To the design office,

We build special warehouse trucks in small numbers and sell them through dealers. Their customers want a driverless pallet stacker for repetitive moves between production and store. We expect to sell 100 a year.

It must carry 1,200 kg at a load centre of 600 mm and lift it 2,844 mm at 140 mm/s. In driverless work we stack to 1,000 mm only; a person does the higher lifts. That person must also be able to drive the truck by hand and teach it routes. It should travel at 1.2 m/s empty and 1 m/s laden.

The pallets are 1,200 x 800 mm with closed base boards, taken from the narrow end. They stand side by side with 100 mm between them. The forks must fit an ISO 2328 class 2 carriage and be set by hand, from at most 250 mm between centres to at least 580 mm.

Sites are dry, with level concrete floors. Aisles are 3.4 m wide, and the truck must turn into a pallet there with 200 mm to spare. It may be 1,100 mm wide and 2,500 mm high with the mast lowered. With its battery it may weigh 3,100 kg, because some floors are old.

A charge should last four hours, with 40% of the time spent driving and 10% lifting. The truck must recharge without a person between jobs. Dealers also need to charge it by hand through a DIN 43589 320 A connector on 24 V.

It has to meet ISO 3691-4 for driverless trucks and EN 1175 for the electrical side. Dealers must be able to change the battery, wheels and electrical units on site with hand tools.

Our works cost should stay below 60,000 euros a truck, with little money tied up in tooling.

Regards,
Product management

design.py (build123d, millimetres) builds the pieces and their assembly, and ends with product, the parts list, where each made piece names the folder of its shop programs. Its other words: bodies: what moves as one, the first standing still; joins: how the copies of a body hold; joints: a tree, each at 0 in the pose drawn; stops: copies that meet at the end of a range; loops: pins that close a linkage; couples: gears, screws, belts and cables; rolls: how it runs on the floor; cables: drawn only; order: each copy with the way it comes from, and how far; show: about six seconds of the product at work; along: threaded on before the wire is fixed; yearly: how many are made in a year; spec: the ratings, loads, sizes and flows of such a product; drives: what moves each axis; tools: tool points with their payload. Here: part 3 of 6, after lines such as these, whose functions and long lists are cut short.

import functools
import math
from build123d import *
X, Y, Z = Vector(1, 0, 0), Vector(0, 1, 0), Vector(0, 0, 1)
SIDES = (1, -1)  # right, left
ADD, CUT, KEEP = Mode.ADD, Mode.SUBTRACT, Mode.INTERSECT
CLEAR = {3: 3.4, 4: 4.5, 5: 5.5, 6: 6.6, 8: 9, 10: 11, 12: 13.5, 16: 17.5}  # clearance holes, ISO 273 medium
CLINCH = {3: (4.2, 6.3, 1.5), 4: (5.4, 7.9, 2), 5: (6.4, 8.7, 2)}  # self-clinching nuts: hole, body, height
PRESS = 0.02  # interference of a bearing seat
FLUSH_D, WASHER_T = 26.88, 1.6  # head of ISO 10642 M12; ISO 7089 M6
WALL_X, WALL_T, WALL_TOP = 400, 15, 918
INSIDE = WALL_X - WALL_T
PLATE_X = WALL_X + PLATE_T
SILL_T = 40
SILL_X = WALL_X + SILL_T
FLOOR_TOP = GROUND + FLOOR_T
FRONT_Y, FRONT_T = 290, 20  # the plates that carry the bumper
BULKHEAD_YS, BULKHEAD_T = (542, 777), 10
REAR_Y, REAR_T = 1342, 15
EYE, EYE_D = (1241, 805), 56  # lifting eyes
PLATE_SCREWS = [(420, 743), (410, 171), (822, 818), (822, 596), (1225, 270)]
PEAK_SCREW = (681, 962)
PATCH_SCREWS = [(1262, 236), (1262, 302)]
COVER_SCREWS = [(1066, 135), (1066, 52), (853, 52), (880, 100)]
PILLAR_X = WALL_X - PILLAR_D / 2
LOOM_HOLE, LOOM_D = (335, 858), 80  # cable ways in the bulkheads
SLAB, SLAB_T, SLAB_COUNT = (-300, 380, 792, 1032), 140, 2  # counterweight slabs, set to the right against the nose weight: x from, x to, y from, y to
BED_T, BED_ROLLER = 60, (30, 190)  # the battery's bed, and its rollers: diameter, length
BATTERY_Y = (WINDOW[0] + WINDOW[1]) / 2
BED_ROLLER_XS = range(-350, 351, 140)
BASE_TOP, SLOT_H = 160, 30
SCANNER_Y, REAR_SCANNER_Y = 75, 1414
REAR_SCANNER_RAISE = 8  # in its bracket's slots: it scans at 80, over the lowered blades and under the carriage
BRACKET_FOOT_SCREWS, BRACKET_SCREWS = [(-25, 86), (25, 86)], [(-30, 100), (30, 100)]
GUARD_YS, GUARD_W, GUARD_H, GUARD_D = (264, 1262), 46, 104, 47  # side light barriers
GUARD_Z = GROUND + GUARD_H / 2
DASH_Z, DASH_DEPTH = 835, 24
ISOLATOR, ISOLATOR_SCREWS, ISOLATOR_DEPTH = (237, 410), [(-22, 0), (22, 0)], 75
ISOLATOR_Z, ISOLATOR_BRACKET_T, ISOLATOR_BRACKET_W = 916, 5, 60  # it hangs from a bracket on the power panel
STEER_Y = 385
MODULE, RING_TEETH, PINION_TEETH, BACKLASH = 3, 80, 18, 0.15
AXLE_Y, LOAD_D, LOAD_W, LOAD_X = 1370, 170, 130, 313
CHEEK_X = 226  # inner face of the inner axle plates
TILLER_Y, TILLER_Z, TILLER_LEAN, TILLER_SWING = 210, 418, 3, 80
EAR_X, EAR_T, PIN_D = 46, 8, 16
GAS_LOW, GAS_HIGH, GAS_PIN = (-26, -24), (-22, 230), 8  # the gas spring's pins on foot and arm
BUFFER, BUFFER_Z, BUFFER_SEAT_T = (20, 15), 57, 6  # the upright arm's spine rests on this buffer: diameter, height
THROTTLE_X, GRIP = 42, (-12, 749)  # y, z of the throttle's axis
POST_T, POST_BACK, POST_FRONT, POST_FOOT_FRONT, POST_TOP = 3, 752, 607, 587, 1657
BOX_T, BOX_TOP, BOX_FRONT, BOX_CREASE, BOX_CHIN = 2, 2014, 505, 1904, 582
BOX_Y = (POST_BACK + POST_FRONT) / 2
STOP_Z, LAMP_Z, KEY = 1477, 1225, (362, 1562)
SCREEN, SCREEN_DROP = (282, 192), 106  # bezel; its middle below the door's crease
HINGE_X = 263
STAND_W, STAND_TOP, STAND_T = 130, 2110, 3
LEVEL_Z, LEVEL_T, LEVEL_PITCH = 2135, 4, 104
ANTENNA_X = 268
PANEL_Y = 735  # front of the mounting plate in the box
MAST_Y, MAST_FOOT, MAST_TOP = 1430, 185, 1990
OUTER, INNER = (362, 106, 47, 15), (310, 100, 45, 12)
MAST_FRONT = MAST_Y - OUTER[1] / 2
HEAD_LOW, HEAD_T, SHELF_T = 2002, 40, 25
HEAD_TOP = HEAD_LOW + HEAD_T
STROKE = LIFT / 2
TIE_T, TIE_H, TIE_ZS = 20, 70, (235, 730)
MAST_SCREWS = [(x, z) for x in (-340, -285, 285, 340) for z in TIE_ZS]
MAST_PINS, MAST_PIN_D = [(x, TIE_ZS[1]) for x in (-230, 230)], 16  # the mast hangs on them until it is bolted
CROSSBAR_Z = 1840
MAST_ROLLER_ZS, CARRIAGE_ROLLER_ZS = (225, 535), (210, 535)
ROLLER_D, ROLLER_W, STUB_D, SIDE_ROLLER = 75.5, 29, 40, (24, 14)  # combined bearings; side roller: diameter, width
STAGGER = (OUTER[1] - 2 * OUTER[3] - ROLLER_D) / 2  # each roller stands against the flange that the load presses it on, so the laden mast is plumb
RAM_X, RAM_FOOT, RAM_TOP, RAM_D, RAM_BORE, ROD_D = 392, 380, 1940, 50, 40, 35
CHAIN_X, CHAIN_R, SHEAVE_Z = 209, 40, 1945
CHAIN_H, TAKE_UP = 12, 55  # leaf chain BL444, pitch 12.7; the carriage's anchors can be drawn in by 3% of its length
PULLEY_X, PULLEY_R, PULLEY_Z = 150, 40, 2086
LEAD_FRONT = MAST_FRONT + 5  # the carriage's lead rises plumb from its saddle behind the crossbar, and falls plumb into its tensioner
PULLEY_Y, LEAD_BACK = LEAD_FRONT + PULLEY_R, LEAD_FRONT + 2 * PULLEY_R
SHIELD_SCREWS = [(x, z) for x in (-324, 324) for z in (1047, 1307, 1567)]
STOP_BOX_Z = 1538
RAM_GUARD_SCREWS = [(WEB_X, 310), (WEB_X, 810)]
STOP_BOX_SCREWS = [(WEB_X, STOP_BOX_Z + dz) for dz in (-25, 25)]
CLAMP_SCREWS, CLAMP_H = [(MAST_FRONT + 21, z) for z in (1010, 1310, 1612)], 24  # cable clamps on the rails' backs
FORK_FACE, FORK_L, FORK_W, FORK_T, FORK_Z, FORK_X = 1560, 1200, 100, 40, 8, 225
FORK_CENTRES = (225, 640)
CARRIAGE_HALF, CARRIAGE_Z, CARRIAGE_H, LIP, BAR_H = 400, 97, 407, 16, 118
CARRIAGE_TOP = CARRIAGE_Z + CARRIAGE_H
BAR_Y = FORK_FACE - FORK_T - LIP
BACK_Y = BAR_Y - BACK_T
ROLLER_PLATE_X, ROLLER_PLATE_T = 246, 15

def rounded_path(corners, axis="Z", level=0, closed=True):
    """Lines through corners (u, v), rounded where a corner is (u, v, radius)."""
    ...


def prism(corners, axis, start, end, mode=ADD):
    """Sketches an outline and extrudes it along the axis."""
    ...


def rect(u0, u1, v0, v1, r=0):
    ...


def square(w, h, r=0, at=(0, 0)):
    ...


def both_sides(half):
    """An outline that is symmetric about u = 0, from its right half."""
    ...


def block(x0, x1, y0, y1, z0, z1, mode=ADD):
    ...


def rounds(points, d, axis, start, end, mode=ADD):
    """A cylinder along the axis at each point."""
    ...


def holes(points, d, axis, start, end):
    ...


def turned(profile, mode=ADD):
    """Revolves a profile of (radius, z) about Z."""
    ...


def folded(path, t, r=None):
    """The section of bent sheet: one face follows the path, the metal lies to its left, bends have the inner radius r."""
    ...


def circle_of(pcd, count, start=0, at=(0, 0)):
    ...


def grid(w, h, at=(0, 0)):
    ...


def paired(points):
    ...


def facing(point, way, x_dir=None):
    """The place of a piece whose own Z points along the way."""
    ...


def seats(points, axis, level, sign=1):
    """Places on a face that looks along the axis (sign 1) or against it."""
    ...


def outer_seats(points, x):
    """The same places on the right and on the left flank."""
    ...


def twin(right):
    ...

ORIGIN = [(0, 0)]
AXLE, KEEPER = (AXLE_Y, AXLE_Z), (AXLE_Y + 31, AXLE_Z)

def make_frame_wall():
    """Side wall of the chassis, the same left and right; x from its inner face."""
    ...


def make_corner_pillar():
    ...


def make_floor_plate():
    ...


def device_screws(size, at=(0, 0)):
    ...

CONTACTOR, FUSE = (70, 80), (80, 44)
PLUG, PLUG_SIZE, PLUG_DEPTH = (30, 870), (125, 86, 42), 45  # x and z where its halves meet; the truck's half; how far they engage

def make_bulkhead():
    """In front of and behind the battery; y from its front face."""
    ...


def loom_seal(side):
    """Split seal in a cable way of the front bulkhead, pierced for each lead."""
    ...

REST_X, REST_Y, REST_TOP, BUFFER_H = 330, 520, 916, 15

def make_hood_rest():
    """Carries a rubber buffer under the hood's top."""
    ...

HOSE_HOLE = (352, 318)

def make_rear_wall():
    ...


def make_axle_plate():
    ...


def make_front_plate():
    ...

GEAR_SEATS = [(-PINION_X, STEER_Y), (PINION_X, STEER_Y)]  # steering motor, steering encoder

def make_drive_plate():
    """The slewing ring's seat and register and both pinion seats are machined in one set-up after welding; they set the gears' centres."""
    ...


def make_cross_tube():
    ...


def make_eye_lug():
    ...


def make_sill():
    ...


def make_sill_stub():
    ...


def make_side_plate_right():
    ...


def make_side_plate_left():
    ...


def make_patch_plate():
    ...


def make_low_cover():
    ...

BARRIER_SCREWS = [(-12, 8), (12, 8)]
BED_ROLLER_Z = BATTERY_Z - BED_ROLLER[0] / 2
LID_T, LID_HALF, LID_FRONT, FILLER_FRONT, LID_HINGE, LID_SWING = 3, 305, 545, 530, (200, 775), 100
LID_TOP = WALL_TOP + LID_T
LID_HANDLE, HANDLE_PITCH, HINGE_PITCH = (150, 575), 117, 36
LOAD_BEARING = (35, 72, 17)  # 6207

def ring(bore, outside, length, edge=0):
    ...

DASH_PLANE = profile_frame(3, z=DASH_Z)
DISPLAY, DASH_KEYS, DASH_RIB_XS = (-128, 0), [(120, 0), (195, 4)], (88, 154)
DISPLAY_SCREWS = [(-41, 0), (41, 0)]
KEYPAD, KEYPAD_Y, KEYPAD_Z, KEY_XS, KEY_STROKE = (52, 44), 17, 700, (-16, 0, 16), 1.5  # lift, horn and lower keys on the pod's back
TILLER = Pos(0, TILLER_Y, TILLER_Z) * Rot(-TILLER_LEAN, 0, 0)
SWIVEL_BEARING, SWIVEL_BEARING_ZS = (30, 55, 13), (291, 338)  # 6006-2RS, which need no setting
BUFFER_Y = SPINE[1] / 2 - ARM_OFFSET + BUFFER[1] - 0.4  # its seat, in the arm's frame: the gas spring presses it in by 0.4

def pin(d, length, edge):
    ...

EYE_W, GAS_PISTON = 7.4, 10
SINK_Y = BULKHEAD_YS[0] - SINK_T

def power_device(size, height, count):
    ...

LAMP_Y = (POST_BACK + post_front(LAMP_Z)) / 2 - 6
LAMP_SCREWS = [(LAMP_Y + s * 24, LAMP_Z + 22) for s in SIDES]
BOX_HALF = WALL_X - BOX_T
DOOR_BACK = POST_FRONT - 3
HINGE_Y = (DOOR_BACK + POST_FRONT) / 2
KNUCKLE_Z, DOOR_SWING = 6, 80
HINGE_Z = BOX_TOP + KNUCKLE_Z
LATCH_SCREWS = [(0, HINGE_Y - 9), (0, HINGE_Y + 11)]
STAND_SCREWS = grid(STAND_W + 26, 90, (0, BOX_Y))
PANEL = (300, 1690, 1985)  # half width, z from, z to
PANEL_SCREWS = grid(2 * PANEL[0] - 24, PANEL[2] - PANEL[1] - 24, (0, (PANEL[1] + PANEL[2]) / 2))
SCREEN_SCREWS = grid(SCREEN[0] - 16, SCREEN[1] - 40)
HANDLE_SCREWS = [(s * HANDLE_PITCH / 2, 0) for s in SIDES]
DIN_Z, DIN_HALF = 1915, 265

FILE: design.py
DIN_SCREWS = [(s * (DIN_HALF - 10), DIN_Z) for s in SIDES]
COMPUTER, COMPUTER_SEAT = (210, 140), (-165, 1775)
PANEL_NUTS = DIN_SCREWS + device_screws(COMPUTER, COMPUTER_SEAT)
BOARD, BOARD_SEAT, BOARD_PITCH, BOARD_T, BOARD_LIFT = (110, 80), (130, 1765), (100, 70), 1.6, 9
SOCKET_XS, SOCKET_Y = range(-18, 19, 12), -38.5  # the row of sockets, and their mouths


def make_mounting_plate():
    with BuildPart() as part:
        prism(rect(-PANEL[0], PANEL[0], *PANEL[1:], 5), "Y", PANEL_Y, PANEL_Y + 3)
        for points, d in ((PANEL_SCREWS, CLEAR[5]), (PANEL_NUTS, CLINCH[5][0]), (grid(*BOARD_PITCH, BOARD_SEAT), CLINCH[3][0])):
            holes(points, d, "Y", PANEL_Y, PANEL_Y + 3)
    return part.part


def make_interface_board():
    """CAN node that switches the side lamps, the beacon and the horn."""
    with BuildPart() as part:
        prism(square(*BOARD), "Z", 0, BOARD_T)
        holes(grid(*BOARD_PITCH), 3.2, "Z", 0, BOARD_T)
    return part.part


def make_din_rail():
    """IEC 60715 TH35-7.5."""
    with BuildPart() as part:
        prism(both_sides([(13.5, 0), (13.5, 6.5), (17.5, 6.5), (17.5, 7.5), (12.5, 7.5), (12.5, 1)]), "X", -DIN_HALF, DIN_HALF)
        holes([(x, 0) for x, _ in DIN_SCREWS], CLEAR[5], "Z", 0, 1)
    return part.part


def rail_module(width, height, depth):
    with BuildPart() as part:
        prism(both_sides([(height / 2, 4), (height / 2, depth - 22), (height / 2 - 16, depth - 22), (height / 2 - 16, depth)]), "X", -width / 2, width / 2)
        prism(both_sides([(15, 3), (15, 6.5), (17.5, 6.5), (17.5, 7.5)]), "X", -width / 2, width / 2, CUT)
    return part.part


def make_computer():
    with BuildPart() as part:
        prism(square(*COMPUTER, 4), "Z", 0, 5)
        prism(square(COMPUTER[0] - 32, COMPUTER[1] - 6, 3), "Z", 5, 48)
        for k in range(-4, 5):
            block(k * 19 - 2, k * 19 + 2, -60, 60, 48, 60)
        holes(device_screws(COMPUTER), CLEAR[5], "Z", 0, 5)
    return part.part


def make_screen_bezel():
    with BuildPart() as part:
        prism(square(*SCREEN, 3), "Z", 0, 7)
        prism(square(SCREEN[0] - 33, SCREEN[1] - 29, 3), "Z", -45, 0)
        prism(square(218, 138), "Z", 4, 7, CUT)
        holes(SCREEN_SCREWS, 4, "Z", 0, 5.5)
    return part.part


def slab(w, h, start, end, r=0):
    with BuildPart() as part:
        prism(square(w, h, r), "Z", start, end)
    return part.part


def make_handle():
    half = HANDLE_PITCH / 2
    with BuildPart() as part:
        prism(both_sides([(half + 9, 0), (half + 5, 36, 14)]), "Y", -9, 9)
        prism(both_sides([(half - 9, -1), (half - 9, 27, 8)]), "Y", -9, 9, CUT)
        holes(HANDLE_SCREWS, 5, "Z", 0, 14)
    return part.part


def hinge_leaf(side, stop=None):
    """Z from the face that it lies on; the fixed leaf (side 1) has the pin, and a horn if it stops at an angle; the other (-1) has the middle knuckle."""
    knuckle = [(0, KNUCKLE_Z)]
    with BuildPart() as part:
        prism([(-27, side * 1.5), (27, side * 1.5), (27, side * 27, 5), (-27, side * 27, 5)], "Z", 0, 5)
        rounds(knuckle, 11, "X", -27, 27)
        for start, end in ([(-12.1, 12.1)] if side > 0 else [(-27, -12), (12, 27)]):
            holes(knuckle, 12.6, "X", start, end)
        if stop:
            near, far = (tuple(Vector(-reach, 5 - KNUCKLE_Z).rotate(Axis.Z, -stop) + Y * KNUCKLE_Z)[:2] for reach in (9, 16))
            prism([(8, 5), (20, 5), (far[0] + 4, far[1]), far, near, (8, 11)], "X", -11, 11)
        rounds(knuckle, 5 if side > 0 else 5.1, "X", -27, 27, ADD if side > 0 else CUT)
        holes([(k * HINGE_PITCH / 2, side * HINGE_PITCH / 2) for k in SIDES], CLEAR[4], "Z", 0, 5)
    return part.part


STUD_FOOT, CLIP_T = 7, 0.7
STRUT_X, CLIP_Z = BOX_HALF - STUD_FOOT - 0.2 - EYE_W / 2, STUD_FOOT + EYE_W + 0.4
STRUT_FOOT, STRUT_HEAD = Vector(STRUT_X, 625, 1685), Vector(STRUT_X, 590, 1920)  # the door's gas spring
STRUT_TUBE = 175
HINGE_PIN = Vector(STRUT_X, HINGE_Y, HINGE_Z)
STRUT_OPEN = (HINGE_PIN + (STRUT_HEAD - HINGE_PIN).rotate(Axis.X, -DOOR_SWING) - STRUT_FOOT).length


def make_strut_stud():
    """Z from the end plate that it is welded to."""
    r = GAS_PIN / 2
    return body_of([(8, 0), (8, STUD_FOOT), (r, STUD_FOOT), (r, CLIP_Z), (3, CLIP_Z), (3, CLIP_Z + CLIP_T + 0.1), (r, CLIP_Z + CLIP_T + 0.1), (r, CLIP_Z + 2.5), (r - 0.5, CLIP_Z + 3)])


def make_door_latch():
    with BuildPart() as part:
        prism(square(36, 34, 4, (0, HINGE_Y + 1)), "Z", POST_TOP - 5, POST_TOP)
        block(-18, 18, DOOR_BACK + 0.5, POST_FRONT, POST_TOP, POST_TOP + BOX_T)  # the door shuts on this rib
        holes(LATCH_SCREWS, CLEAR[4], "Z", POST_TOP - 5, POST_TOP)
    return part.part


LEVEL_SCREWS = grid(LEVEL_PITCH, LEVEL_PITCH)
LIDAR_SCREWS = grid(60, 60)
LIDAR_Z = LEVEL_Z + LEVEL_T


def make_lidar_stand():
    half = STAND_W / 2
    with BuildPart() as part:
        prism(folded([(-half - 20, BOX_TOP + STAND_T), (-half, BOX_TOP + STAND_T), (-half, STAND_TOP), (half, STAND_TOP), (half, BOX_TOP + STAND_T), (half + 20, BOX_TOP + STAND_T)][::-1], STAND_T), "Y", -half, half)
        for s in SIDES:
            prism(rect(12 - half, half - 12, BOX_TOP + 14, STAND_TOP - 14, 5), "X", s * (half - STAND_T), s * half, CUT)
        holes(LEVEL_SCREWS, CLEAR[5], "Z", STAND_TOP - STAND_T, STAND_TOP)
        holes(ORIGIN, 70, "Z", STAND_TOP - STAND_T, STAND_TOP)
        holes([(x, y - BOX_Y) for x, y in STAND_SCREWS], CLEAR[4], "Z", BOX_TOP, BOX_TOP + STAND_T)
    return part.part


def make_level_plate():
    with BuildPart() as part:
        prism(square(122, 122, 8), "Z", LEVEL_Z, LIDAR_Z)
        holes(LEVEL_SCREWS + LIDAR_SCREWS, CLEAR[5], "Z", LEVEL_Z, LIDAR_Z)
    return part.part


def make_lidar_body():
    with BuildPart() as part:
        prism(square(84, 84, 12), "Z", LIDAR_Z, 2156)
        prism(square(106, 106, 26), "Z", 2156, 2167)
        prism(square(100, 100, 24), "Z", 2167, 2188)
        loft([Face(rounded_path(square(w, w, r), "Z", z)) for z, w, r in ((2188, 106, 26), (2213, 92, 30))])
        holes(LIDAR_SCREWS, 5, "Z", LIDAR_Z, LIDAR_Z + 12)
    return part.part


def make_lidar_band():
    """The connector ring."""
    with BuildPart() as part:
        prism(square(109, 109, 27), "Z", 2167, 2188)
        rounds([(-16, 2178), (16, 2178)], 15, "X", 50, 92)
        prism(square(100, 100, 24), "Z", 2167, 2188, CUT)
    return part.part


def body_of(profile):
    """A solid round piece from the outer half of its section."""
    with BuildPart() as part:
        turned([(0, profile[0][1]), *profile, (0, profile[-1][1])])
    return part.part


def panel_device(front, behind=40):
    """A 22 mm panel device: Z from the panel's face."""
    return body_of([(11, -behind), (11, 0), *front])


def make_panel_nut():
    with BuildPart() as part:
        prism(circle_of(31, 6), "Z", 0, 6)
        holes(ORIGIN, 22, "Z", 0, 6)
    return part.part


def make_side_lamp():
    """Z from the post's face, Y up."""
    with BuildPart() as part:
        prism(both_sides([(60, 0), (60, 12), (30, 32, 5)]), "Z", 0, 3)
        prism(rect(-60, 60, 0, 12, 2), "Z", 3, 22)
        holes([(y - LAMP_Y, z - LAMP_Z) for y, z in LAMP_SCREWS], CLEAR[4], "Z", 0, 3)
    return part.part


def make_scanner_body():
    """Z from its foot; it looks toward -Y."""
    with BuildPart() as part:
        prism([(-51, 53, 5), (-51, -53, 30), (51, -53, 30), (51, 53, 5)], "Z", 0, 98)
        block(-38, 38, 36, 53, 98, 112)
        holes([(x, z) for x, _ in BRACKET_SCREWS for z in (30, 100)], 5, "Y", 53, 43)
    return part.part


def make_light_barrier():
    with BuildPart() as part:
        prism(square(34, 22, 2, (0, 8)), "Z", GUARD_D - 15, GUARD_D - 3)
        holes(BARRIER_SCREWS, 3, "Z", GUARD_D - 12, GUARD_D - 3)
    return part.part


def make_display():
    with BuildPart() as part:
        prism(square(96, 88, 6), "Z", 0, 8)
        prism(square(68.6, 68.6, 3), "Z", -30, 0)
        prism(square(58, 50, 0, (0, 8)), "Z", 6, 8, CUT)
        rounds([(x, -30) for x in (-21, -7, 7, 21)], 8, "Z", 8, 10)
        holes(DISPLAY_SCREWS, 3, "Z", 0, 6.5)
    return part.part


def grommet(bore, hole, wall):
    """Z from the wall's face."""
    r = hole / 2
    with BuildPart() as part:
        turned([(bore / 2, -wall - 2), (r + 1.25, -wall - 2), (r + 1.25, -wall), (r, -wall), (r, 0), (r + 2.75, 0), (r + 2.75, 3), (bore / 2, 3)])
    return part.part


# ---------------------------------------------------------------- mast

def channel(section, start, end):
    back, depth, flange, wall = section
    low, high = MAST_Y - depth / 2, MAST_Y + depth / 2
    prism([(back, low), (back, high), (back - flange, high), (back - flange, high - wall), (back - wall, high - wall), (back - wall, low + wall), (back - flange, low + wall), (back - flange, low)], "Z", start, end)


def make_outer_rail_right():
    with BuildPart() as part:
        channel(OUTER, MAST_FOOT, MAST_TOP)
        holes([p for p in SHIELD_SCREWS if p[0] > 0], 5, "Y", MAST_FRONT, MAST_FRONT + 12)
        holes(RAM_GUARD_SCREWS + STOP_BOX_SCREWS, 6, "Y", MAST_FRONT, MAST_FRONT + 15)
        holes(CLAMP_SCREWS, 5, "X", OUTER[0], OUTER[0] - 12)
        holes([(MAST_Y + y, SADDLE_Z) for y, _ in SADDLE_SCREWS], 6, "X", OUTER[0], OUTER[0] - 13)
    return part.part


def make_outer_rail_left():
    return twin(make_outer_rail_right())


STUB_SPIGOT = 24


def make_inner_rail():
    with BuildPart() as part:
        channel(INNER, MAST_FOOT + 5, HEAD_LOW)
        holes([(MAST_Y, z) for z in MAST_ROLLER_ZS], STUB_SPIGOT + 1, "X", INNER[0] - INNER[3], INNER[0])
    return part.part


def tie_bar():
    prism(square(2 * OUTER[0], TIE_H), "Y", MAST_FRONT - TIE_T, MAST_FRONT)

def make_mast_tie():
    with BuildPart() as part:
        tie_bar()
        holes([(x, 0) for x, z in MAST_SCREWS if z == TIE_ZS[0]], 16, "Y", MAST_FRONT - TIE_T, MAST_FRONT)
        holes([(x, 0) for x, _ in MAST_PINS], MAST_PIN_D + 0.3, "Y", MAST_FRONT - TIE_T, MAST_FRONT)
    return part.part


ANCHOR_SCREWS = [(-17, 0), (17, 0)]
CABLE_SADDLE_SCREWS, EARTH_BOLT = [(PULLEY_X + s * 16, 0) for s in SIDES], (280, 18)
HEIGHT_SENSOR = (-290, -10)
HEIGHT_SCREWS = [(HEIGHT_SENSOR[0] + s * 38, s * 20) for s in SIDES]


def make_crossbar():
    with BuildPart() as part:
        tie_bar()
        holes([(s * CHAIN_X + x, z) for s in SIDES for x, z in ANCHOR_SCREWS], CLEAR[10], "Y", MAST_FRONT - TIE_T, MAST_FRONT)
        for points, d in ((HEIGHT_SCREWS, 5), (CABLE_SADDLE_SCREWS, CLEAR[4]), ([EARTH_BOLT], 8)):
            holes(points, d, "Y", MAST_FRONT - TIE_T, MAST_FRONT)
    return part.part


def make_cable_saddle():
    """Grips the carriage's lead below its pulley; Y from the crossbar's back."""
    with BuildPart() as part:
        prism(square(42, 16, 3, (PULLEY_X, 0)), "Y", 0, 12)
        holes(CABLE_SADDLE_SCREWS, 4, "Y", 0, 12)
        holes([(PULLEY_X, LEAD_FRONT - MAST_FRONT)], 8, "Z", -8, 8)
    return part.part


def make_lifting_eye():
    with BuildPart() as part:
        rounds([(0, 47)], 86, "Y", 0, 12)
        prism([(-62, 0), (62, 0), (42, 56), (-42, 56)], "Y", 0, 12)
        holes([(0, 49)], 54, "Y", 0, 12)
    return part.part


def make_ram_shelf():
    """About the cylinder's axis; Z from its middle."""
    with BuildPart() as part:
        prism([(OUTER[0] - RAM_X, -45), (28, -28, 14), (28, 28, 14), (OUTER[0] - RAM_X, 45)], "Z", -SHELF_T / 2, SHELF_T / 2)
        holes(ORIGIN, SPIGOT_D + 0.5, "Z", -SHELF_T / 2, SHELF_T / 2)
    return part.part


NECK_R = 28
SADDLE_Z, SADDLE_BORE, SADDLE_W, SADDLE_SHOULDER = 1908, NECK_R + 0.8, 12, 20
SADDLE_SCREWS = [(s * (SADDLE_BORE + SADDLE_W / 2), 0) for s in SIDES]


def make_ram_clamp():
    """Saddle round the cylinder's neck, screwed to the rail's back; Z from its middle."""
    back, r, out = OUTER[0] - RAM_X, SADDLE_BORE, SADDLE_BORE + SADDLE_W
    with BuildPart() as part:
        prism([(back, -out), (SADDLE_SHOULDER, -out), (SADDLE_SHOULDER, -r), (out, -r, 20), (out, r, 20), (SADDLE_SHOULDER, r), (SADDLE_SHOULDER, out), (back, out), (back, r), (r, r, r - 0.1), (r, -r, r - 0.1), (back, -r)],
              "Z", -SHELF_T / 2, SHELF_T / 2)
        holes(SADDLE_SCREWS, CLEAR[6], "X", back, SADDLE_SHOULDER)
    return part.part


def make_cable_clamp():
    """Z from the rail's back, about its screw; the cables run along X."""
    with BuildPart() as part:
        prism(rect(-9, 9, -18, 5), "Z", 0, CLAMP_H)
        holes(ORIGIN, CLEAR[5], "Z", 0, CLAMP_H)
        holes([(-11, 8)], 8.2, "X", -9, 9)
        holes([(-11, 18)], 5.2, "X", -9, 9)
    return part.part


def make_mast_horn():
    return slab(40, 10, 1815, 2020)


GUARD_X, RAM_GUARD_SLOT_ZS = RAM_X + RAM_D / 2 + 7, (375, 675)


def ram_angle(inner, back, start, end):
    prism(folded([(inner, MAST_FRONT - 3), (GUARD_X, MAST_FRONT - 3), (GUARD_X, back)], 3), "Z", start, end)


def make_ram_guard_right():
    with BuildPart() as part:
        ram_angle(332, 1455, 183, 852)
        for start, end in ((180, 292), (TIE_ZS[1] - 40, TIE_ZS[1] + 40)):
            block(320, OUTER[0] + 3, MAST_FRONT - 4, MAST_FRONT + 1, start, end, CUT)
        prism(square(28, 26, 8, (385, HOSE_HOLE[1])), "Y", MAST_FRONT - 3, MAST_FRONT, CUT)
        holes(RAM_GUARD_SCREWS, CLEAR[6], "Y", MAST_FRONT - 3, MAST_FRONT)
        for z in RAM_GUARD_SLOT_ZS:
            prism(square(10, 72, 4, (MAST_FRONT + 15, z)), "X", GUARD_X - 3, GUARD_X, CUT)
    return part.part


def make_ram_guard_left():
    return twin(make_ram_guard_right())


STOP_BOX_Y, STOP_BOX_PITCH = 1443, 80


def make_stop_bracket():
    """Z from its middle, so that it serves both sides."""
    with BuildPart() as part:
        ram_angle(338, 1466, -55, 55)
        holes([(x, z - STOP_BOX_Z) for x, z in STOP_BOX_SCREWS], CLEAR[6], "Y", MAST_FRONT - 3, MAST_FRONT)
        holes([(STOP_BOX_Y, s * STOP_BOX_PITCH / 2) for s in SIDES], CLEAR[4], "X", GUARD_X - 3, GUARD_X)
    return part.part


def make_stop_box():
    with BuildPart() as part:
        prism(square(112, 42, 5), "Z", 0, 30)
        holes([(s * STOP_BOX_PITCH / 2, 0) for s in SIDES], 4, "Z", 0, 10)
    return part.part


SHIELD_T = 4


def make_mast_shield():
    with BuildPart() as part:
        prism(rect(-335, 335, 880, 1770, 12), "Y", MAST_FRONT - SHIELD_T, MAST_FRONT)
        holes(SHIELD_SCREWS, 6.5, "Y", MAST_FRONT - SHIELD_T, MAST_FRONT)
    return part.part


PULLEY_HOLES, GUIDE_D, GUIDE_BORE = [(PULLEY_X, y) for y in (LEAD_FRONT, LEAD_BACK)], 18, 15  # plastic bushes line the lead's ways
PULLEY_FOOT_T, PULLEY_FOOT_SCREWS = 6, [(PULLEY_X - 16, 1357), (PULLEY_X + 35, LEAD_BACK)]
ROD_FLOAT, ROD_WASHER, ROD_SEAT_Z = 4, (12.2, 28, 2), HEAD_LOW + 17.5  # a rod's end floats under the head, so it takes end load only


def make_mast_head():
    with BuildPart() as part:
        prism(both_sides([(262, 1336, 20), (418, 1398, 15), (418, 1468, 12), (345, 1468), (322, 1484, 5), (125, 1484, 15), (105, 1411, 30)]), "Z", HEAD_LOW, HEAD_TOP)
        holes(paired([(RAM_X, MAST_Y)]), 12 + 2 * ROD_FLOAT, "Z", HEAD_LOW, HEAD_TOP)
        holes(paired([(RAM_X, MAST_Y)]), ROD_WASHER[1] + 2 * ROD_FLOAT, "Z", ROD_SEAT_Z, HEAD_TOP)
        holes(PULLEY_HOLES, GUIDE_D, "Z", HEAD_LOW, HEAD_TOP)
        holes(PULLEY_FOOT_SCREWS, 8, "Z", HEAD_TOP, HEAD_TOP - 19)
    return part.part


def make_inner_tie():
    with BuildPart() as part:
        block(INNER[2] - INNER[0], INNER[0] - INNER[2], MAST_Y - INNER[1] / 2, MAST_Y - INNER[1] / 2 + 10, MAST_FOOT + 20, MAST_FOOT + 120)
    return part.part


SHEAVE_BEARING, SHEAVE_W, LUG_T = (25, 52, 15), 32, 10  # 6205
SHEAVE_WEB = SHEAVE_W - 2 * SHEAVE_BEARING[2]  # between the outer rings; a spacer as thick lies between the inner ones
SHIM_T, SHIM_PLAY = 2.8, 0.2  # each pack is made up on assembly to suit the lugs as welded and painted, 38 +-2 apart
LUG_GAP = SHEAVE_W / 2 + SHIM_T + SHIM_PLAY  # the carriage's roller plates pass the outer lugs by 8
PIN_HEAD, PIN_KEEPER = (56, 4), (0, 21)  # the pin's head, and the screw through it


def make_sheave_lug():
    with BuildPart() as part:
        prism([(-42, HEAD_LOW - SHEAVE_Z), (-26, -28, 24), (26, -28, 24), (42, HEAD_LOW - SHEAVE_Z)], "X", 0, LUG_T)
        holes(ORIGIN, SHEAVE_BEARING[0] + 0.3, "X", 0, LUG_T)
        holes([PIN_KEEPER], 6, "X", 0, LUG_T)
    return part.part


def make_sheave():
    """For leaf chain BL444: the tread is over five pitches across, ISO 4347. Z from its middle."""
    half, r, tread = SHEAVE_W / 2, (SHEAVE_BEARING[1] - PRESS) / 2, CHAIN_R - CHAIN_H / 2
    end = [(23, half - SHEAVE_BEARING[2]), (r, half - SHEAVE_BEARING[2]), (r, half - 0.5), (r + 0.5, half), (41.5, half), (42, half - 0.5), (42, 11), (tread, 11)]
    with BuildPart() as part:
        turned([*end, *[(q, -z) for q, z in reversed(end)]])
    return part.part


def make_sheave_pin():
    """Z from the underside of its head, which is screwed to the inner lug; its tip ends inside the outer lug."""
    length, r, (head, t) = 2 * (LUG_GAP + LUG_T) - 1, SHEAVE_BEARING[0] / 2 - 0.01, PIN_HEAD
    with BuildPart() as part:
        turned([(0, -t), (head / 2 - 0.5, -t), (head / 2, 0.5 - t), (head / 2, 0), (r, 0), (r, length - 0.8), (r - 0.8, length), (0, length)])
        holes([PIN_KEEPER], CLEAR[6], "Z", -t, 0)
    return part.part


STUB_SHOULDER, SIDE_PLAY, SIDE_PIN = 6, 0.2, (10, 28)
SIDE_ROLLER_Z = OUTER[0] - OUTER[3] - INNER[0] - SIDE_PLAY - SIDE_ROLLER[0] / 2


def make_roller_stub():
    """Weld-on hub of a combined bearing, welded before its rollers go on; Z from the face that it is welded to."""
    r, end, (d, w) = STUB_D / 2, STUB_SHOULDER + ROLLER_W - 2, SIDE_ROLLER
    with BuildPart() as part:
        turned([(0, -8), (11.4, -8), (STUB_SPIGOT / 2, -7.4), (STUB_SPIGOT / 2, 0), (24, 0), (24, STUB_SHOULDER - 0.2), (r, STUB_SHOULDER - 0.2), (r, end - 0.8), (r - 0.8, end), (0, end)])
        block(-w / 2 - 0.1, w / 2 + 0.1, -d / 2 - 1, d / 2 + 1, SIDE_ROLLER_Z - d / 2 - 2, end, CUT)
        holes([(0, SIDE_ROLLER_Z)], SIDE_PIN[0] + 0.06, "X", -SIDE_PIN[1] / 2 - 0.2, SIDE_PIN[1] / 2 + 0.2)
        block(-SIDE_PIN[1] / 2 - 0.2, SIDE_PIN[1] / 2 + 0.2, -SIDE_PIN[0] / 2 - 0.03, SIDE_PIN[0] / 2 + 0.03, SIDE_ROLLER_Z, end, CUT)
    return part.part


def make_side_roller():
    """Its eccentric pin sets it 1.5 in or out; Z from its side."""
    d, w = SIDE_ROLLER
    with BuildPart() as part:
        add(ring(SIDE_PIN[0], d, w))
        rounds(ORIGIN, SIDE_PIN[0], "Z", (w - SIDE_PIN[1]) / 2, (w + SIDE_PIN[1]) / 2)
    return part.part


def circlip(groove, outside, t, gap=3):
    with BuildPart() as part:
        turned(rect(groove / 2, outside / 2, 0, t))
        block(0, outside, -gap / 2, gap / 2, 0, t, CUT)
    return part.part


ANCHOR_H = 40


def make_anchor_block():
    """About the fixed chain anchor."""
    front = MAST_FRONT - MAST_Y + CHAIN_R
    with BuildPart() as part:
        block(-28, 28, front, front + 30, -ANCHOR_H / 2, ANCHOR_H / 2)
        holes(ORIGIN, 16.5, "Z", -ANCHOR_H / 2, ANCHOR_H / 2)
        holes(ANCHOR_SCREWS, 10, "Y", front, front + 30)
    return part.part


def make_chain_anchor():
    with BuildPart() as part:
        rounds(ORIGIN, 16, "Z", -103, 32)
        prism(rect(-10, 10, 32, 60, 3), "X", -10, 10)
        for x in (-5.5, 1.5):
            block(x, x + 4, -10, 10, 42, 60, CUT)
    return part.part


def make_pulley_foot():
    """It reaches round the pulley's front; Z from the mast head's top."""
    left, lug, right = PULLEY_X - 30, PULLEY_X + 10, PULLEY_X + 47
    with BuildPart() as part:
        prism([(left, 1344, 6), (right, 1344, 6), (right, 1480, 6), (lug, 1480, 3), (lug, 1370, 3), (left, 1370, 6)], "Z", 0, PULLEY_FOOT_T)
        holes(PULLEY_FOOT_SCREWS, CLEAR[8], "Z", 0, PULLEY_FOOT_T)
    return part.part


def make_pulley_lug():
    foot = HEAD_TOP + PULLEY_FOOT_T - PULLEY_Z
    with BuildPart() as part:
        prism([(-50, foot), (50, foot), (50, 16, 8), (-50, 16, 8)], "X", 0, LUG_T)
        holes(ORIGIN, 10, "X", 0, LUG_T)
    return part.part


def make_cable_pulley():
    with BuildPart() as part:
        turned([(6.1, -9), (43, -9), (43, -5), (PULLEY_R - 4, -5), (PULLEY_R - 4, 5), (43, 5), (43, 9), (6.1, 9)])
    return part.part


def make_shoulder_screw():
    return body_of([(5, -10), (5, 0), (6, 0), (6, 20), (9, 20), (9, 28), (8, 29)])


def make_height_sensor():
    """Draw-wire drum; Z from the crossbar's face, Y up."""
    with BuildPart() as part:
        prism([(-46, -38, 5), (46, -38, 5), (46, 75, 3), (28, 75, 3), (14, 42), (-46, 42, 5)], "Z", 0, 34)
        holes([(x - HEIGHT_SENSOR[0], z - HEIGHT_SENSOR[1]) for x, z in HEIGHT_SCREWS], CLEAR[5], "Z", 0, 34)
    return part.part


# ---------------------------------------------------------------- lift cylinders: displacement rams; Z is the height above the floor

BASE_H, PISTON_H = 36, 30
PISTON_Z = RAM_FOOT + BASE_H
GLAND_Z = PISTON_Z + PISTON_H + STROKE
NECK_Z, NECK_TOP, BLEED_Z = GLAND_Z - 25, RAM_TOP - 8, GLAND_Z + 5
GLAND_THREAD, GLAND_MINOR, PORT_D, PORT_PITCH = 48, 46.4, 16.66, 1.337  # M48 x 1.5; G3/8
PORT_DEPTH, NECK_THREAD, GLAND_RUN = 21, 20, (NECK_TOP - 18, NECK_TOP - 3)
SPIGOT_D, RAM_NUT, PORT_SEAL = 30, (45, 7), (16.7, 23.8, 2)  # M30 x 1.5 with lock nut KM6; bonded seal G3/8
SPIGOT_Z = RAM_FOOT - SHELF_T - RAM_NUT[1] - 3
SPIGOT_RUN = (SPIGOT_Z, RAM_FOOT - SHELF_T + 4)
VALVE_Z = SPIGOT_Z - PORT_SEAL[2]
ROD_SOCKET, LEAD_IN = 8, (4, 20)  # the piston is centred on the rod's ground diameter, so deep; lead-in for the seals: length, angle
ROD_Z = PISTON_Z + PISTON_H - ROD_SOCKET


def make_ram_base():
    """Its spigot goes through the shelf and takes the nut; the spigot's end is the port's sealing face, ISO 1179-1."""
    r = SPIGOT_D / 2
    with BuildPart() as part:
        turned([(PORT_D / 2, SPIGOT_Z), (r - 1, SPIGOT_Z), (r, SPIGOT_Z + 1), (r, RAM_FOOT), (RAM_D / 2, RAM_FOOT), (RAM_D / 2, PISTON_Z - 8), (19.8, PISTON_Z - 8), (19.8, PISTON_Z), (6, PISTON_Z), (6, SPIGOT_Z + PORT_DEPTH), (PORT_D / 2, SPIGOT_Z + PORT_DEPTH)])
    return part.part


def make_ram_nut():
    d, high = RAM_NUT
    with BuildPart() as part:
        turned(rect(SPIGOT_D / 2, d / 2, 0, high))
        with PolarLocations(d / 2, 4):
            Box(4, 5, 2 * high, mode=CUT)
    return part.part


def make_ram_tube():
    """One honed bore over the piston's whole way."""
    with BuildPart() as part:
        turned(rect(RAM_BORE / 2, RAM_D / 2, PISTON_Z - 8, GLAND_Z))
    return part.part


def make_ram_neck():
    """Its socket goes over the tube's end and is fillet-welded outside, so no seam lies in the bore."""
    undercut, socket = NECK_TOP - NECK_THREAD - 4, RAM_D / 2 + 0.05
    with BuildPart() as part:
        turned([(socket + 0.4, NECK_Z), (NECK_R, NECK_Z), (NECK_R, NECK_TOP), (GLAND_THREAD / 2, NECK_TOP), (GLAND_THREAD / 2, undercut),
                (GLAND_MINOR / 2, undercut), (22.5, undercut - 2), (22.5, GLAND_Z), (socket, GLAND_Z), (socket, NECK_Z + 0.4)])  # the cone leads the O-ring in
        holes([(0, BLEED_Z)], 5, "Y", -NECK_R, 0)
    return part.part


SEAL_Z, WIPER_Z, ORING_Z = NECK_TOP - 16, RAM_TOP - 6, GLAND_Z + 20


def make_ram_gland():
    """Bronze: it guides the rod, and holds the rod seal, the wiper and the O-ring."""
    bore, r = ROD_D / 2 + 0.04, 22.45
    with BuildPart() as part:
        turned([(bore + 0.5, GLAND_Z + 0.2), (19.8, GLAND_Z + 0.2), (19.8, GLAND_Z + 9), (r, GLAND_Z + 12), (r, ORING_Z - 1.4), (21, ORING_Z - 1.4), (21, ORING_Z + 1.4), (r, ORING_Z + 1.4), (r, GLAND_RUN[0]), (GLAND_THREAD / 2, GLAND_RUN[0]),
                (GLAND_THREAD / 2, GLAND_RUN[1]), (r, GLAND_RUN[1]), (r, NECK_TOP), (NECK_R, NECK_TOP), (NECK_R, RAM_TOP), (bore, RAM_TOP), (bore, WIPER_Z + 4), (20.5, WIPER_Z + 4), (20.5, WIPER_Z), (bore, WIPER_Z),
                (bore, SEAL_Z + 6), (20.5, SEAL_Z + 6), (20.5, SEAL_Z), (bore, SEAL_Z), (bore, GLAND_Z + 0.7)])
        holes(circle_of(49, 2), 3.5, "Z", RAM_TOP, RAM_TOP - 4)
    return part.part


def make_ram_rod():
    r, (length, angle) = ROD_D / 2, LEAD_IN
    with BuildPart() as part:
        turned([(0, ROD_Z), (r, ROD_Z), (r, HEAD_LOW - length), (r - length * math.tan(math.radians(angle)), HEAD_LOW), (0, HEAD_LOW)])
        holes(ORIGIN, 10, "Z", HEAD_LOW, HEAD_LOW - 20)
        holes(ORIGIN, 12, "Z", ROD_Z, ROD_Z + 32)
    return part.part


def make_ram_piston():
    """Guides the rod's lower end and stops it at the gland; oil passes it."""
    r, seat, floor = RAM_BORE / 2 - 0.25, ROD_D / 2 + 0.02, PISTON_H - ROD_SOCKET
    with BuildPart() as part:
        turned([(10, 0), (r - 0.8, 0), (r, 0.8), (r, PISTON_H - 0.3), (r - 0.3, PISTON_H), (seat + 0.3, PISTON_H), (seat, PISTON_H - 0.3), (seat, floor), (CLEAR[12] / 2, floor), (CLEAR[12] / 2, 14), (10, 14)])
    return part.part


def make_burst_valve():
    with BuildPart() as part:
        rounds(ORIGIN, PORT_D, "Z", 0, 14)
        prism(hexagon(24), "Z", -10, 0)
        rounds(ORIGIN, 20, "Z", -48, -10)
        holes(ORIGIN, 8, "Z", -40, 14)
        holes([(0, HOSE_HOLE[1] - VALVE_Z)], 8, "Y", -11, 0)
    return part.part


def make_bleed_valve():
    with BuildPart() as part:
        turned([(0, -7), (2.5, -7), (2.5, 4), (2, 4), (2, 10), (0, 10)])
        prism(circle_of(9.2, 6), "Z", 0, 4)
    return part.part


# ---------------------------------------------------------------- carriage and forks

JUNCTION_Z = 300
JUNCTION_SCREWS = [(s * 18, JUNCTION_Z) for s in SIDES]
LOAD_SENSOR_Y, LOAD_SENSOR_T, LOAD_SENSOR_TOP = BAR_Y + LIP, 24, 150  # between the forks' heels
LOAD_SENSOR_SCREWS = [(s * 14, 136) for s in SIDES]
TENSIONER_SIZE, TENSIONER_Z, TENSIONER_END, TENSIONER_COLLAR = (54, 104), 430, 13, 8  # its foot, the height of its middle, its end walls
TENSIONER_SCREWS, TENSIONER_RANGE = device_screws(TENSIONER_SIZE, (PULLEY_X, TENSIONER_Z)), (-10, TAKE_UP + 5)
CHAMBER = (TENSIONER_Z - TENSIONER_SIZE[1] / 2 + TENSIONER_END, TENSIONER_Z + TENSIONER_SIZE[1] / 2 - TENSIONER_END)
SLEEVE_TOP = CHAMBER[1] + TENSIONER_END + 22
NOTCH_XS = (FORK_CENTRES[0] / 2, 170, FORK_X, 275, FORK_CENTRES[1] / 2)
LATCH_Y, LATCH_DROP, LATCH_D = BAR_Y + LIP / 2, 6, 16
END_STOP_X = FORK_CENTRES[1] / 2 + FORK_W / 2 + 6.5
HOOK_TOP = CARRIAGE_TOP + 38
CARRIAGE_ANCHOR_Z = 325


def make_carriage_back():
    with BuildPart() as part:
        prism(rect(-CARRIAGE_HALF, CARRIAGE_HALF, CARRIAGE_Z + 20, CARRIAGE_TOP - 18), "Y", BACK_Y, BAR_Y)
        for x0, x1 in ((45, 180), (-180, -45), (285, 365), (-365, -285)):
            prism(rect(x0, x1, 228, 372, 15), "Y", BACK_Y, BAR_Y, CUT)
        holes(JUNCTION_SCREWS, 4, "Y", BACK_Y, BAR_Y)
        holes(TENSIONER_SCREWS, 5, "Y", BACK_Y, BAR_Y)
    return part.part


def make_top_bar():
    with BuildPart() as part:
        prism(rect(-CARRIAGE_HALF, CARRIAGE_HALF, CARRIAGE_TOP - BAR_H, CARRIAGE_TOP), "Y", BAR_Y, BAR_Y + LIP)
        for x, _ in paired([(x, 0) for x in NOTCH_XS]):
            block(x - 4.4, x + 4.4, BAR_Y, BAR_Y + LIP, CARRIAGE_TOP - LATCH_DROP - 1, CARRIAGE_TOP, CUT)
        holes(paired([(END_STOP_X, LATCH_Y)]), 8, "Z", CARRIAGE_TOP, CARRIAGE_TOP - 22)
    return part.part


def make_bottom_bar():
    with BuildPart() as part:
        prism(rect(-CARRIAGE_HALF, CARRIAGE_HALF, CARRIAGE_Z, CARRIAGE_Z + BAR_H), "Y", BAR_Y, BAR_Y + LIP)
        holes(LOAD_SENSOR_SCREWS, 4, "Y", BAR_Y, BAR_Y + LIP)
    return part.part


def make_centre_stop():
    return slab(FORK_CENTRES[0] - FORK_W, LIP, CARRIAGE_TOP, CARRIAGE_TOP + 30)


def make_roller_plate():
    with BuildPart() as part:
        prism([(BACK_Y, 180), (BACK_Y, CARRIAGE_TOP - 22), (1465, 570, 15), (1397, 570, 20), (1397, 180, 20)], "X", 0, ROLLER_PLATE_T)
        holes([(MAST_Y, z) for z in CARRIAGE_ROLLER_ZS], STUB_SPIGOT + 1, "X", 0, ROLLER_PLATE_T)
    return part.part


def make_carriage_anchor_block():
    """About the chain anchor."""
    half = ROLLER_PLATE_X - CHAIN_X
    with BuildPart() as part:
        block(-half, half, BACK_Y - MAST_Y - CHAIN_R - 40, BACK_Y - MAST_Y - CHAIN_R, -ANCHOR_H / 2, ANCHOR_H / 2)
        holes(ORIGIN, 16.5, "Z", -ANCHOR_H / 2, ANCHOR_H / 2)
    return part.part


def make_load_sensor():
    """It stays above the rear scanner's plane and looks down at 45 degrees. Its beam crosses the forks' face 32 above the blades and is cut off 25 further on,
    so it meets the centre block of a pallet on the floor and the deck of one on the forks."""
    back, front, bevel = LOAD_SENSOR_Y, LOAD_SENSOR_Y + LOAD_SENSOR_T, 20
    with BuildPart() as part:
        prism([(back, CARRIAGE_Z), (front - bevel, CARRIAGE_Z), (front, CARRIAGE_Z + bevel), (front, LOAD_SENSOR_TOP, 3), (back, LOAD_SENSOR_TOP)], "X", -22, 22)
        add(Solid.make_cylinder(9, 1.5, Plane((0, front - bevel / 2, CARRIAGE_Z + bevel / 2), z_dir=Y - Z)))  # lens
        holes(LOAD_SENSOR_SCREWS, CLEAR[4], "Y", back, front)
    return part.part


def make_sensor_junction():
    with BuildPart() as part:
        prism(square(52, 40, 3, (0, JUNCTION_Z)), "Y", BAR_Y, BAR_Y + 11)
        holes(JUNCTION_SCREWS, CLEAR[4], "Y", BAR_Y, BAR_Y + 11)
    return part.part


def make_tensioner_case():
    """Its spring keeps the carriage's lead taut while the chains lengthen and are taken up; about the lead."""
    low, high, back = CHAMBER[0] - TENSIONER_END, CHAMBER[1] + TENSIONER_END, BACK_Y - LEAD_BACK
    with BuildPart() as part:
        prism(square(*TENSIONER_SIZE, 4, (0, TENSIONER_Z)), "Y", back - 5, back)
        prism([(-12, back), (-12, -12, 11), (12, -12, 11), (12, back)], "Z", low, high)
        holes(ORIGIN, 12.1, "Z", low, high)
        holes(ORIGIN, 18, "Z", *CHAMBER)
        holes([(x - PULLEY_X, z) for x, z in TENSIONER_SCREWS], CLEAR[5], "Y", back - 5, back)
    return part.part


def make_tensioner_sleeve():
    """The gland at its top grips the lead."""
    foot = CHAMBER[0] - TENSIONER_RANGE[0]
    with BuildPart() as part:
        turned([(4, foot), (8.95, foot), (8.95, foot + TENSIONER_COLLAR), (6, foot + TENSIONER_COLLAR), (6, SLEEVE_TOP - 10), (8, SLEEVE_TOP - 10), (8, SLEEVE_TOP), (4, SLEEVE_TOP)])
    return part.part


BLADE_TOP, TIP_T, TAPER, NOSE, NOSE_ANGLE = FORK_Z + FORK_T, 20, 430, 70, 15
SENSOR_Z, SENSOR_D, SENSOR_DEPTH, SENSOR_SET = BLADE_TOP - TIP_T / 2, 12, 112, FORK_L - 45
GROOVE, GROOVE_R, GROOVE_RUN = 5, 40, (100, FORK_L - SENSOR_DEPTH + 10)  # width and depth, run-out radius, from and to


def make_fork():
    """A fork maker's sensor fork, ISO 2328 class 2; the tip sensor's lead is potted in the groove on its right flank. X along the blade from the fork's face, Y up, Z across."""
    back, rear = -FORK_T, BAR_Y - FORK_FACE - 16
    lip, half, cut = rear + 14.5, FORK_W / 2, NOSE * math.tan(math.radians(NOSE_ANGLE))
    with BuildPart() as part:
        prism([(back, FORK_Z, 30), (FORK_L - TAPER, FORK_Z, 800), (FORK_L, BLADE_TOP - TIP_T), (FORK_L, BLADE_TOP), (0, BLADE_TOP, 18), (0, HOOK_TOP, 15), (rear, HOOK_TOP, 6), (rear, CARRIAGE_TOP - 14), (lip, CARRIAGE_TOP - 14),
               (lip, CARRIAGE_TOP), (back - 5, CARRIAGE_TOP), (back - 5, CARRIAGE_TOP + 3, 2.4), (back, CARRIAGE_TOP + 3, 2.4), (back, CARRIAGE_Z - 1.5), (lip, CARRIAGE_Z - 1.5), (lip, CARRIAGE_Z + 14), (rear, CARRIAGE_Z + 14), (rear, 70, 6), (back, 60, 6)], "Z", -half, half)
        for s in SIDES:
            prism([(FORK_L - NOSE, s * half), (FORK_L, s * half), (FORK_L, s * (half - cut))], "Y", 0, 60, CUT)
        holes([(LATCH_Y - FORK_FACE, 0)], LATCH_D, "Y", CARRIAGE_TOP, HOOK_TOP)
        holes([(SENSOR_Z, 0)], SENSOR_D + 0.1, "X", FORK_L, FORK_L - SENSOR_DEPTH)
        holes([(SENSOR_SET, 0)], 4, "Y", SENSOR_Z, BLADE_TOP)
        prism(rect(GROOVE_RUN[0] - GROOVE_R, GROOVE_RUN[1] + GROOVE_R, half - GROOVE, half + 3 * GROOVE_R, GROOVE_R), "Y", SENSOR_Z - GROOVE / 2, SENSOR_Z + GROOVE / 2, CUT)
        holes([(GROOVE_RUN[1], SENSOR_Z)], 9, "Z", half, 0)
    return part.part


def make_latch_body():
    with BuildPart() as part:
        rounds(ORIGIN, LATCH_D, "Z", -34, 0)
        prism(circle_of(22, 6), "Z", 0, 10)
        holes(ORIGIN, 8.1, "Z", -34, 10)
        holes(ORIGIN, 10.2, "Z", -26, -22 + LATCH_DROP + 2)
    return part.part


def make_latch_pin():
    tip = CARRIAGE_TOP - LATCH_DROP - HOOK_TOP
    return body_of([(3.4, tip), (4, tip + 0.6), (4, -26), (5, -26), (5, -22), (4, -22), (4, 10), (9, 10), (9, 20), (14, 24), (14, 30), (11, 32)])


# ---------------------------------------------------------------- standard parts

CAP_HEADS = {3: (5.5, 2.5), 4: (7, 3), 5: (8.5, 4), 6: (10, 5), 8: (13, 6), 10: (16, 8), 12: (18, 10), 16: (24, 14)}
BUTTON_HEADS = {3: (5.7, 2), 4: (7.6, 2.5), 5: (9.5, 3), 6: (10.5, 4), 8: (14, 5)}


def hexagon(across_flats):
    return circle_of(across_flats / math.cos(math.radians(30)), 6)


def shank(d, length):
    edge = min(0.12 * d, 0.6)
    return [(0, -length), (d / 2 - edge, -length), (d / 2, edge - length), (d / 2, 0)]


@functools.cache
def cap_screw(d, length):
    head, key = CAP_HEADS[d]
    with BuildPart() as part:
        turned([*shank(d, length), (head / 2, 0), (head / 2, 0.9 * d), (head / 2 - 0.09 * d, d), (0, d)])
        prism(hexagon(key), "Z", 0.45 * d, d, CUT)
    return part.part


@functools.cache
def button_screw(d, length):
    (head, key), high = BUTTON_HEADS[d], 0.55 * d
    with BuildPart() as part:
        turned([*shank(d, length), (head / 2, 0), (head / 2, 0.15 * high), (0.45 * head, 0.4 * high), (0.36 * head, 0.75 * high), (0.6 * key, high), (0, high)])
        prism(hexagon(key), "Z", 0.4 * high, high, CUT)
    return part.part


def tapping_screw(d, length):
    with BuildPart() as part:
        turned([*shank(d, length), (0.95 * d, 0), (0.95 * d, 0.5 * d), (0.6 * d, 0.8 * d), (0, 0.8 * d)])
    return part.part


def flush_screw(length):
    """M12."""
    with BuildPart() as part:
        turned([*shank(12, length)[:3], (6, 6 - FLUSH_D / 2), (FLUSH_D / 2, 0), (0, 0)])
        prism(hexagon(8), "Z", -4.3, 0, CUT)
    return part.part


def hex_bolt(d, length, across_flats, high):
    with BuildPart() as part:
        turned([*shank(d, length), (0, 0)])
        prism(hexagon(across_flats), "Z", 0, high)
    return part.part


def nut(d, across_flats, high):
    with BuildPart() as part:
        prism(hexagon(across_flats), "Z", 0, high)
        holes(ORIGIN, d, "Z", 0, high)
    return part.part


@functools.cache
def clinch_nut(d):
    hole, body, high = CLINCH[d]
    with BuildPart() as part:
        turned([(d / 2, -0.9), (hole / 2, -0.9), (hole / 2, 0), (body / 2, 0), (body / 2, high), (d / 2, high)])
    return part.part


def threaded_rod(d, length):
    with BuildPart() as part:
        turned([*shank(d, length), (0, 0)])
    return part.part


def bearing_rings(bore, outside, width):
    split = bore + 0.32 * (outside - bore)
    return ring(bore, split, width), ring(split + 0.06, outside, width)


def o_ring(bore, cord):
    with BuildPart() as part:
        Torus((bore + cord) / 2, cord / 2)
    return part.part


# ---------------------------------------------------------------- places

def flanks(x, t):
    """A plate of thickness t whose inner face lies x from the middle, right and left."""
    return [Pos(x, 0, 0), Pos(-x - t, 0, 0)]


def under(place, depth):
    """The far face of a wall: a nut or screw comes from behind."""
    return place * Pos(0, 0, -depth) * Rot(180, 0, 0)


def on_each(places, points, level=0):
    return [place * Pos(*p, level) for place in places for p in points]


STEER_AXIS, SWIVEL_AXIS, PITCH_PIN = Pos(0, STEER_Y, 0), Pos(0, TILLER_Y, 0), Pos(0, TILLER_Y, TILLER_Z)
PINION_SEATS = [Pos(*p, 0) * Rot(0, 0, 180 / PINION_TEETH) for p in GEAR_SEATS]
LOAD_WHEELS = outer_seats([AXLE], LOAD_X)
LOAD_BEARINGS = [wheel * Pos(0, 0, z) for wheel in LOAD_WHEELS for z in (LOAD_W / 2 - 1 - LOAD_BEARING[2], 1 - LOAD_W / 2)]
SCANNER_BRACKETS = [Pos(0, SCANNER_Y, BASE_TOP), Pos(0, REAR_SCANNER_Y, FLOOR_TOP) * Rot(0, 0, 180)]
SCANNER_SEATS = [bracket * Pos(0, 0, lift) for bracket, lift in zip(SCANNER_BRACKETS, (0, REAR_SCANNER_RAISE))]
SCANNERS = [seat * Pos(0, 0, BRACKET_SCREWS[0][1] + 30) * Rot(0, 180, 0) for seat in SCANNER_SEATS]  # both hang head down
BED_ROLLERS = seats([(x, BED_ROLLER_Z) for x in BED_ROLLER_XS], "Y", BATTERY_Y - BED_ROLLER[1] / 2)
PLUG_SEAT = facing((PLUG[0], BULKHEAD_YS[0] + BULKHEAD_T, PLUG[1]), Y)
LID_HINGES = seats(paired([LID_HINGE]), "Z", LID_TOP)
ISOLATOR_SEAT = Pos(*ISOLATOR, ISOLATOR_Z)
THROTTLES = [TILLER * facing((s * THROTTLE_X, *GRIP), s * X, -s * Z) for s in SIDES]
BUFFER_SEAT = TILLER * facing((0, BUFFER_Y, BUFFER_Z), -Y)
KEYPAD_SEAT = TILLER * facing((0, KEYPAD_Y, KEYPAD_Z), Y)
TILLER_KEYS = dict(zip(("lift key", "horn key", "lower key"), (KEYPAD_SEAT * Pos(x, 0) for x in KEY_XS)))
GUARDS = [facing((s * (SILL_X + 3), y, GUARD_Z), s * X, -s * k * Z) for s in SIDES for y, k in zip(GUARD_YS, SIDES)]
KNUCKLES = [facing((s * (EAR_X + EAR_T), TILLER_Y, TILLER_Z), s * X, s * Y) for s in SIDES]
POST_STOPS = outer_seats([(BOX_Y, STOP_Z)], WALL_X)
LAMPS = [facing((s * WALL_X, LAMP_Y, LAMP_Z), s * X, s * Y) for s in SIDES]
HINGES = seats(paired([(HINGE_X, HINGE_Y)]), "Z", BOX_TOP)
STRUT_STUDS = seats([(p.Y, p.Z) for p in (STRUT_FOOT, STRUT_HEAD)], "X", BOX_HALF, -1)
ROOF_SEATS = seats([(0, BOX_Y), (ANTENNA_X, BOX_Y)], "Z", BOX_TOP)
DASH_FLOOR = DASH_PLANE.location * Pos(0, 0, 3 - DASH_DEPTH)
DASH_SEATS = [DASH_FLOOR * Pos(*p) for p in DASH_KEYS]
LIDAR_AXIS = Pos(0, BOX_Y, 0)
RAMS = [Pos(s * RAM_X, MAST_Y, 0) for s in SIDES]
STUBS = [place for zs, x in ((MAST_ROLLER_ZS, INNER[0]), (CARRIAGE_ROLLER_ZS, ROLLER_PLATE_X + ROLLER_PLATE_T)) for place in outer_seats([(MAST_Y - STAGGER, zs[0]), (MAST_Y + STAGGER, zs[1])], x)]
SIDE_ROLLERS = [stub * facing((-SIDE_ROLLER[1] / 2, 0, SIDE_ROLLER_Z), X) for stub in STUBS]
SHEAVES = outer_seats([(MAST_Y, SHEAVE_Z)], CHAIN_X)
SHEAVE_PINS = [facing((s * (CHAIN_X - LUG_GAP - LUG_T), MAST_Y, SHEAVE_Z), s * X, s * Y) for s in SIDES]
SHEAVE_BEARINGS = [sheave * Pos(0, 0, z) for sheave in SHEAVES for z in (SHEAVE_W / 2 - SHEAVE_BEARING[2], -SHEAVE_W / 2)]
ANCHORS = [Pos(s * CHAIN_X, y, z) for y, z in ((MAST_Y - CHAIN_R, CROSSBAR_Z), (MAST_Y + CHAIN_R, CARRIAGE_ANCHOR_Z)) for s in SIDES]
CLAMPS = [facing((s * OUTER[0], y, z), s * X, -s * Z) for s in SIDES for y, z in CLAMP_SCREWS]
STOP_BOXES = [facing((s * GUARD_X, STOP_BOX_Y, STOP_BOX_Z), s * X, Z) for s in SIDES]
HEIGHT_SEAT = facing((HEIGHT_SENSOR[0], MAST_FRONT - TIE_T, CROSSBAR_Z + HEIGHT_SENSOR[1]), -Y)
FORKS = [facing((s * FORK_X, FORK_FACE, 0), X) for s in SIDES]
LATCHES = [Pos(s * FORK_X, LATCH_Y, HOOK_TOP) for s in SIDES]
on_sink = lambda at: facing((at[0], SINK_Y, at[1]), -Y)
on_bulkhead = lambda at: facing((at[0], BULKHEAD_YS[0], at[1]), -Y)
on_panel = lambda at, lift=0: facing((at[0], PANEL_Y - lift, at[1]), -Y)
STACK_TOP = FLOOR_TOP + SLAB_COUNT * SLAB_T

if __name__ == "__main__":
    made = functools.cache(lambda make: make())
    load_inner, load_outer = bearing_rings(*LOAD_BEARING)
    swivel_inner, swivel_outer = bearing_rings(*SWIVEL_BEARING)
    sheave_inner, sheave_outer = bearing_rings(*SHEAVE_BEARING)

    key_switch, fuse_holder = panel_device([(15, 0), (15, 8), (11, 12), (4, 12), (4, 34)]), power_device(FUSE, 25, 2)
    contactor_body, shoulder_screw = power_device(CONTACTOR, 55, 2), make_shoulder_screw()
    nut_16, thin_nut_16, washer = nut(16, 24, 14.8), nut(16, 24, 8), ring(6.4, 12, WASHER_T)

    def at(places, piece):
        return [place * piece for place in places]

    assembly = Compound(children=[
        Pos() * make_floor_plate(),  # Floor plate-1
        *at(flanks(INSIDE, WALL_T), make_frame_wall()),  # Frame wall
        *at([Pos(0, y, 0) for y in BULKHEAD_YS], make_bulkhead()),  # Bulkhead
        *at(seats(paired([LOOM_HOLE]), "Y", BULKHEAD_YS[1] + BULKHEAD_T), grommet(74, LOOM_D, BULKHEAD_T)),  # Loom grommet
        Pos(0, BULKHEAD_YS[0], 0) * loom_seal(1),  # Loom seal right-1
        Pos(0, BULKHEAD_YS[0], 0) * loom_seal(-1),  # Loom seal left-1
        *at([Pos(s * REST_X, 0, 0) for s in SIDES], make_hood_rest()),  # Hood rest
        *at(seats(paired([(REST_X, REST_Y)]), "Z", REST_TOP), body_of([(3, -10), (3, 0), (10, 0), (10, BUFFER_H)])),  # Hood buffer
        Pos() * make_rear_wall(),  # Rear wall-1
        *at(seats(MAST_PINS, "Y", REAR_Y), pin(MAST_PIN_D, 32, 1.6)),  # Mast pin
        *at(flanks(CHEEK_X, WALL_T), make_axle_plate()),  # Axle plate
        *at([Pos(0, FRONT_Y + FRONT_T / 2, 0) * Rot(0, 0, a) for a in (0, 180)], make_front_plate()),  # Front plate
        Pos() * make_drive_plate(),  # Drive plate-1
        Pos(0, *EYE) * make_cross_tube(),  # Cross tube-1
        *at([Pos(s * PILLAR_X, 0, 0) for s in SIDES], make_corner_pillar()),  # Corner pillar
        *at(flanks(WALL_X, SILL_T), make_eye_lug()),  # Eye lug
        *at(flanks(WALL_X, SILL_T), make_sill()),  # Sill
        *at(flanks(WALL_X, SILL_T), make_sill_stub()),  # Sill stub
        Pos() * make_side_plate_right(),  # Side plate right-1
        Pos() * make_side_plate_left(),  # Side plate left-1
        *at(outer_seats([*PLATE_SCREWS, PEAK_SCREW], PLATE_X), flush_screw(60)),  # Side plate screw
        *at(flanks(PLATE_X, 3), make_patch_plate()),  # Patch plate
        *at(outer_seats(PATCH_SCREWS, PLATE_X + 3), button_screw(5, 12)),  # Patch screw
        *at(flanks(SILL_X, 3), make_low_cover()),  # Low cover
        *at(outer_seats(COVER_SCREWS, SILL_X + 3), button_screw(6, 16)),  # Low cover screw
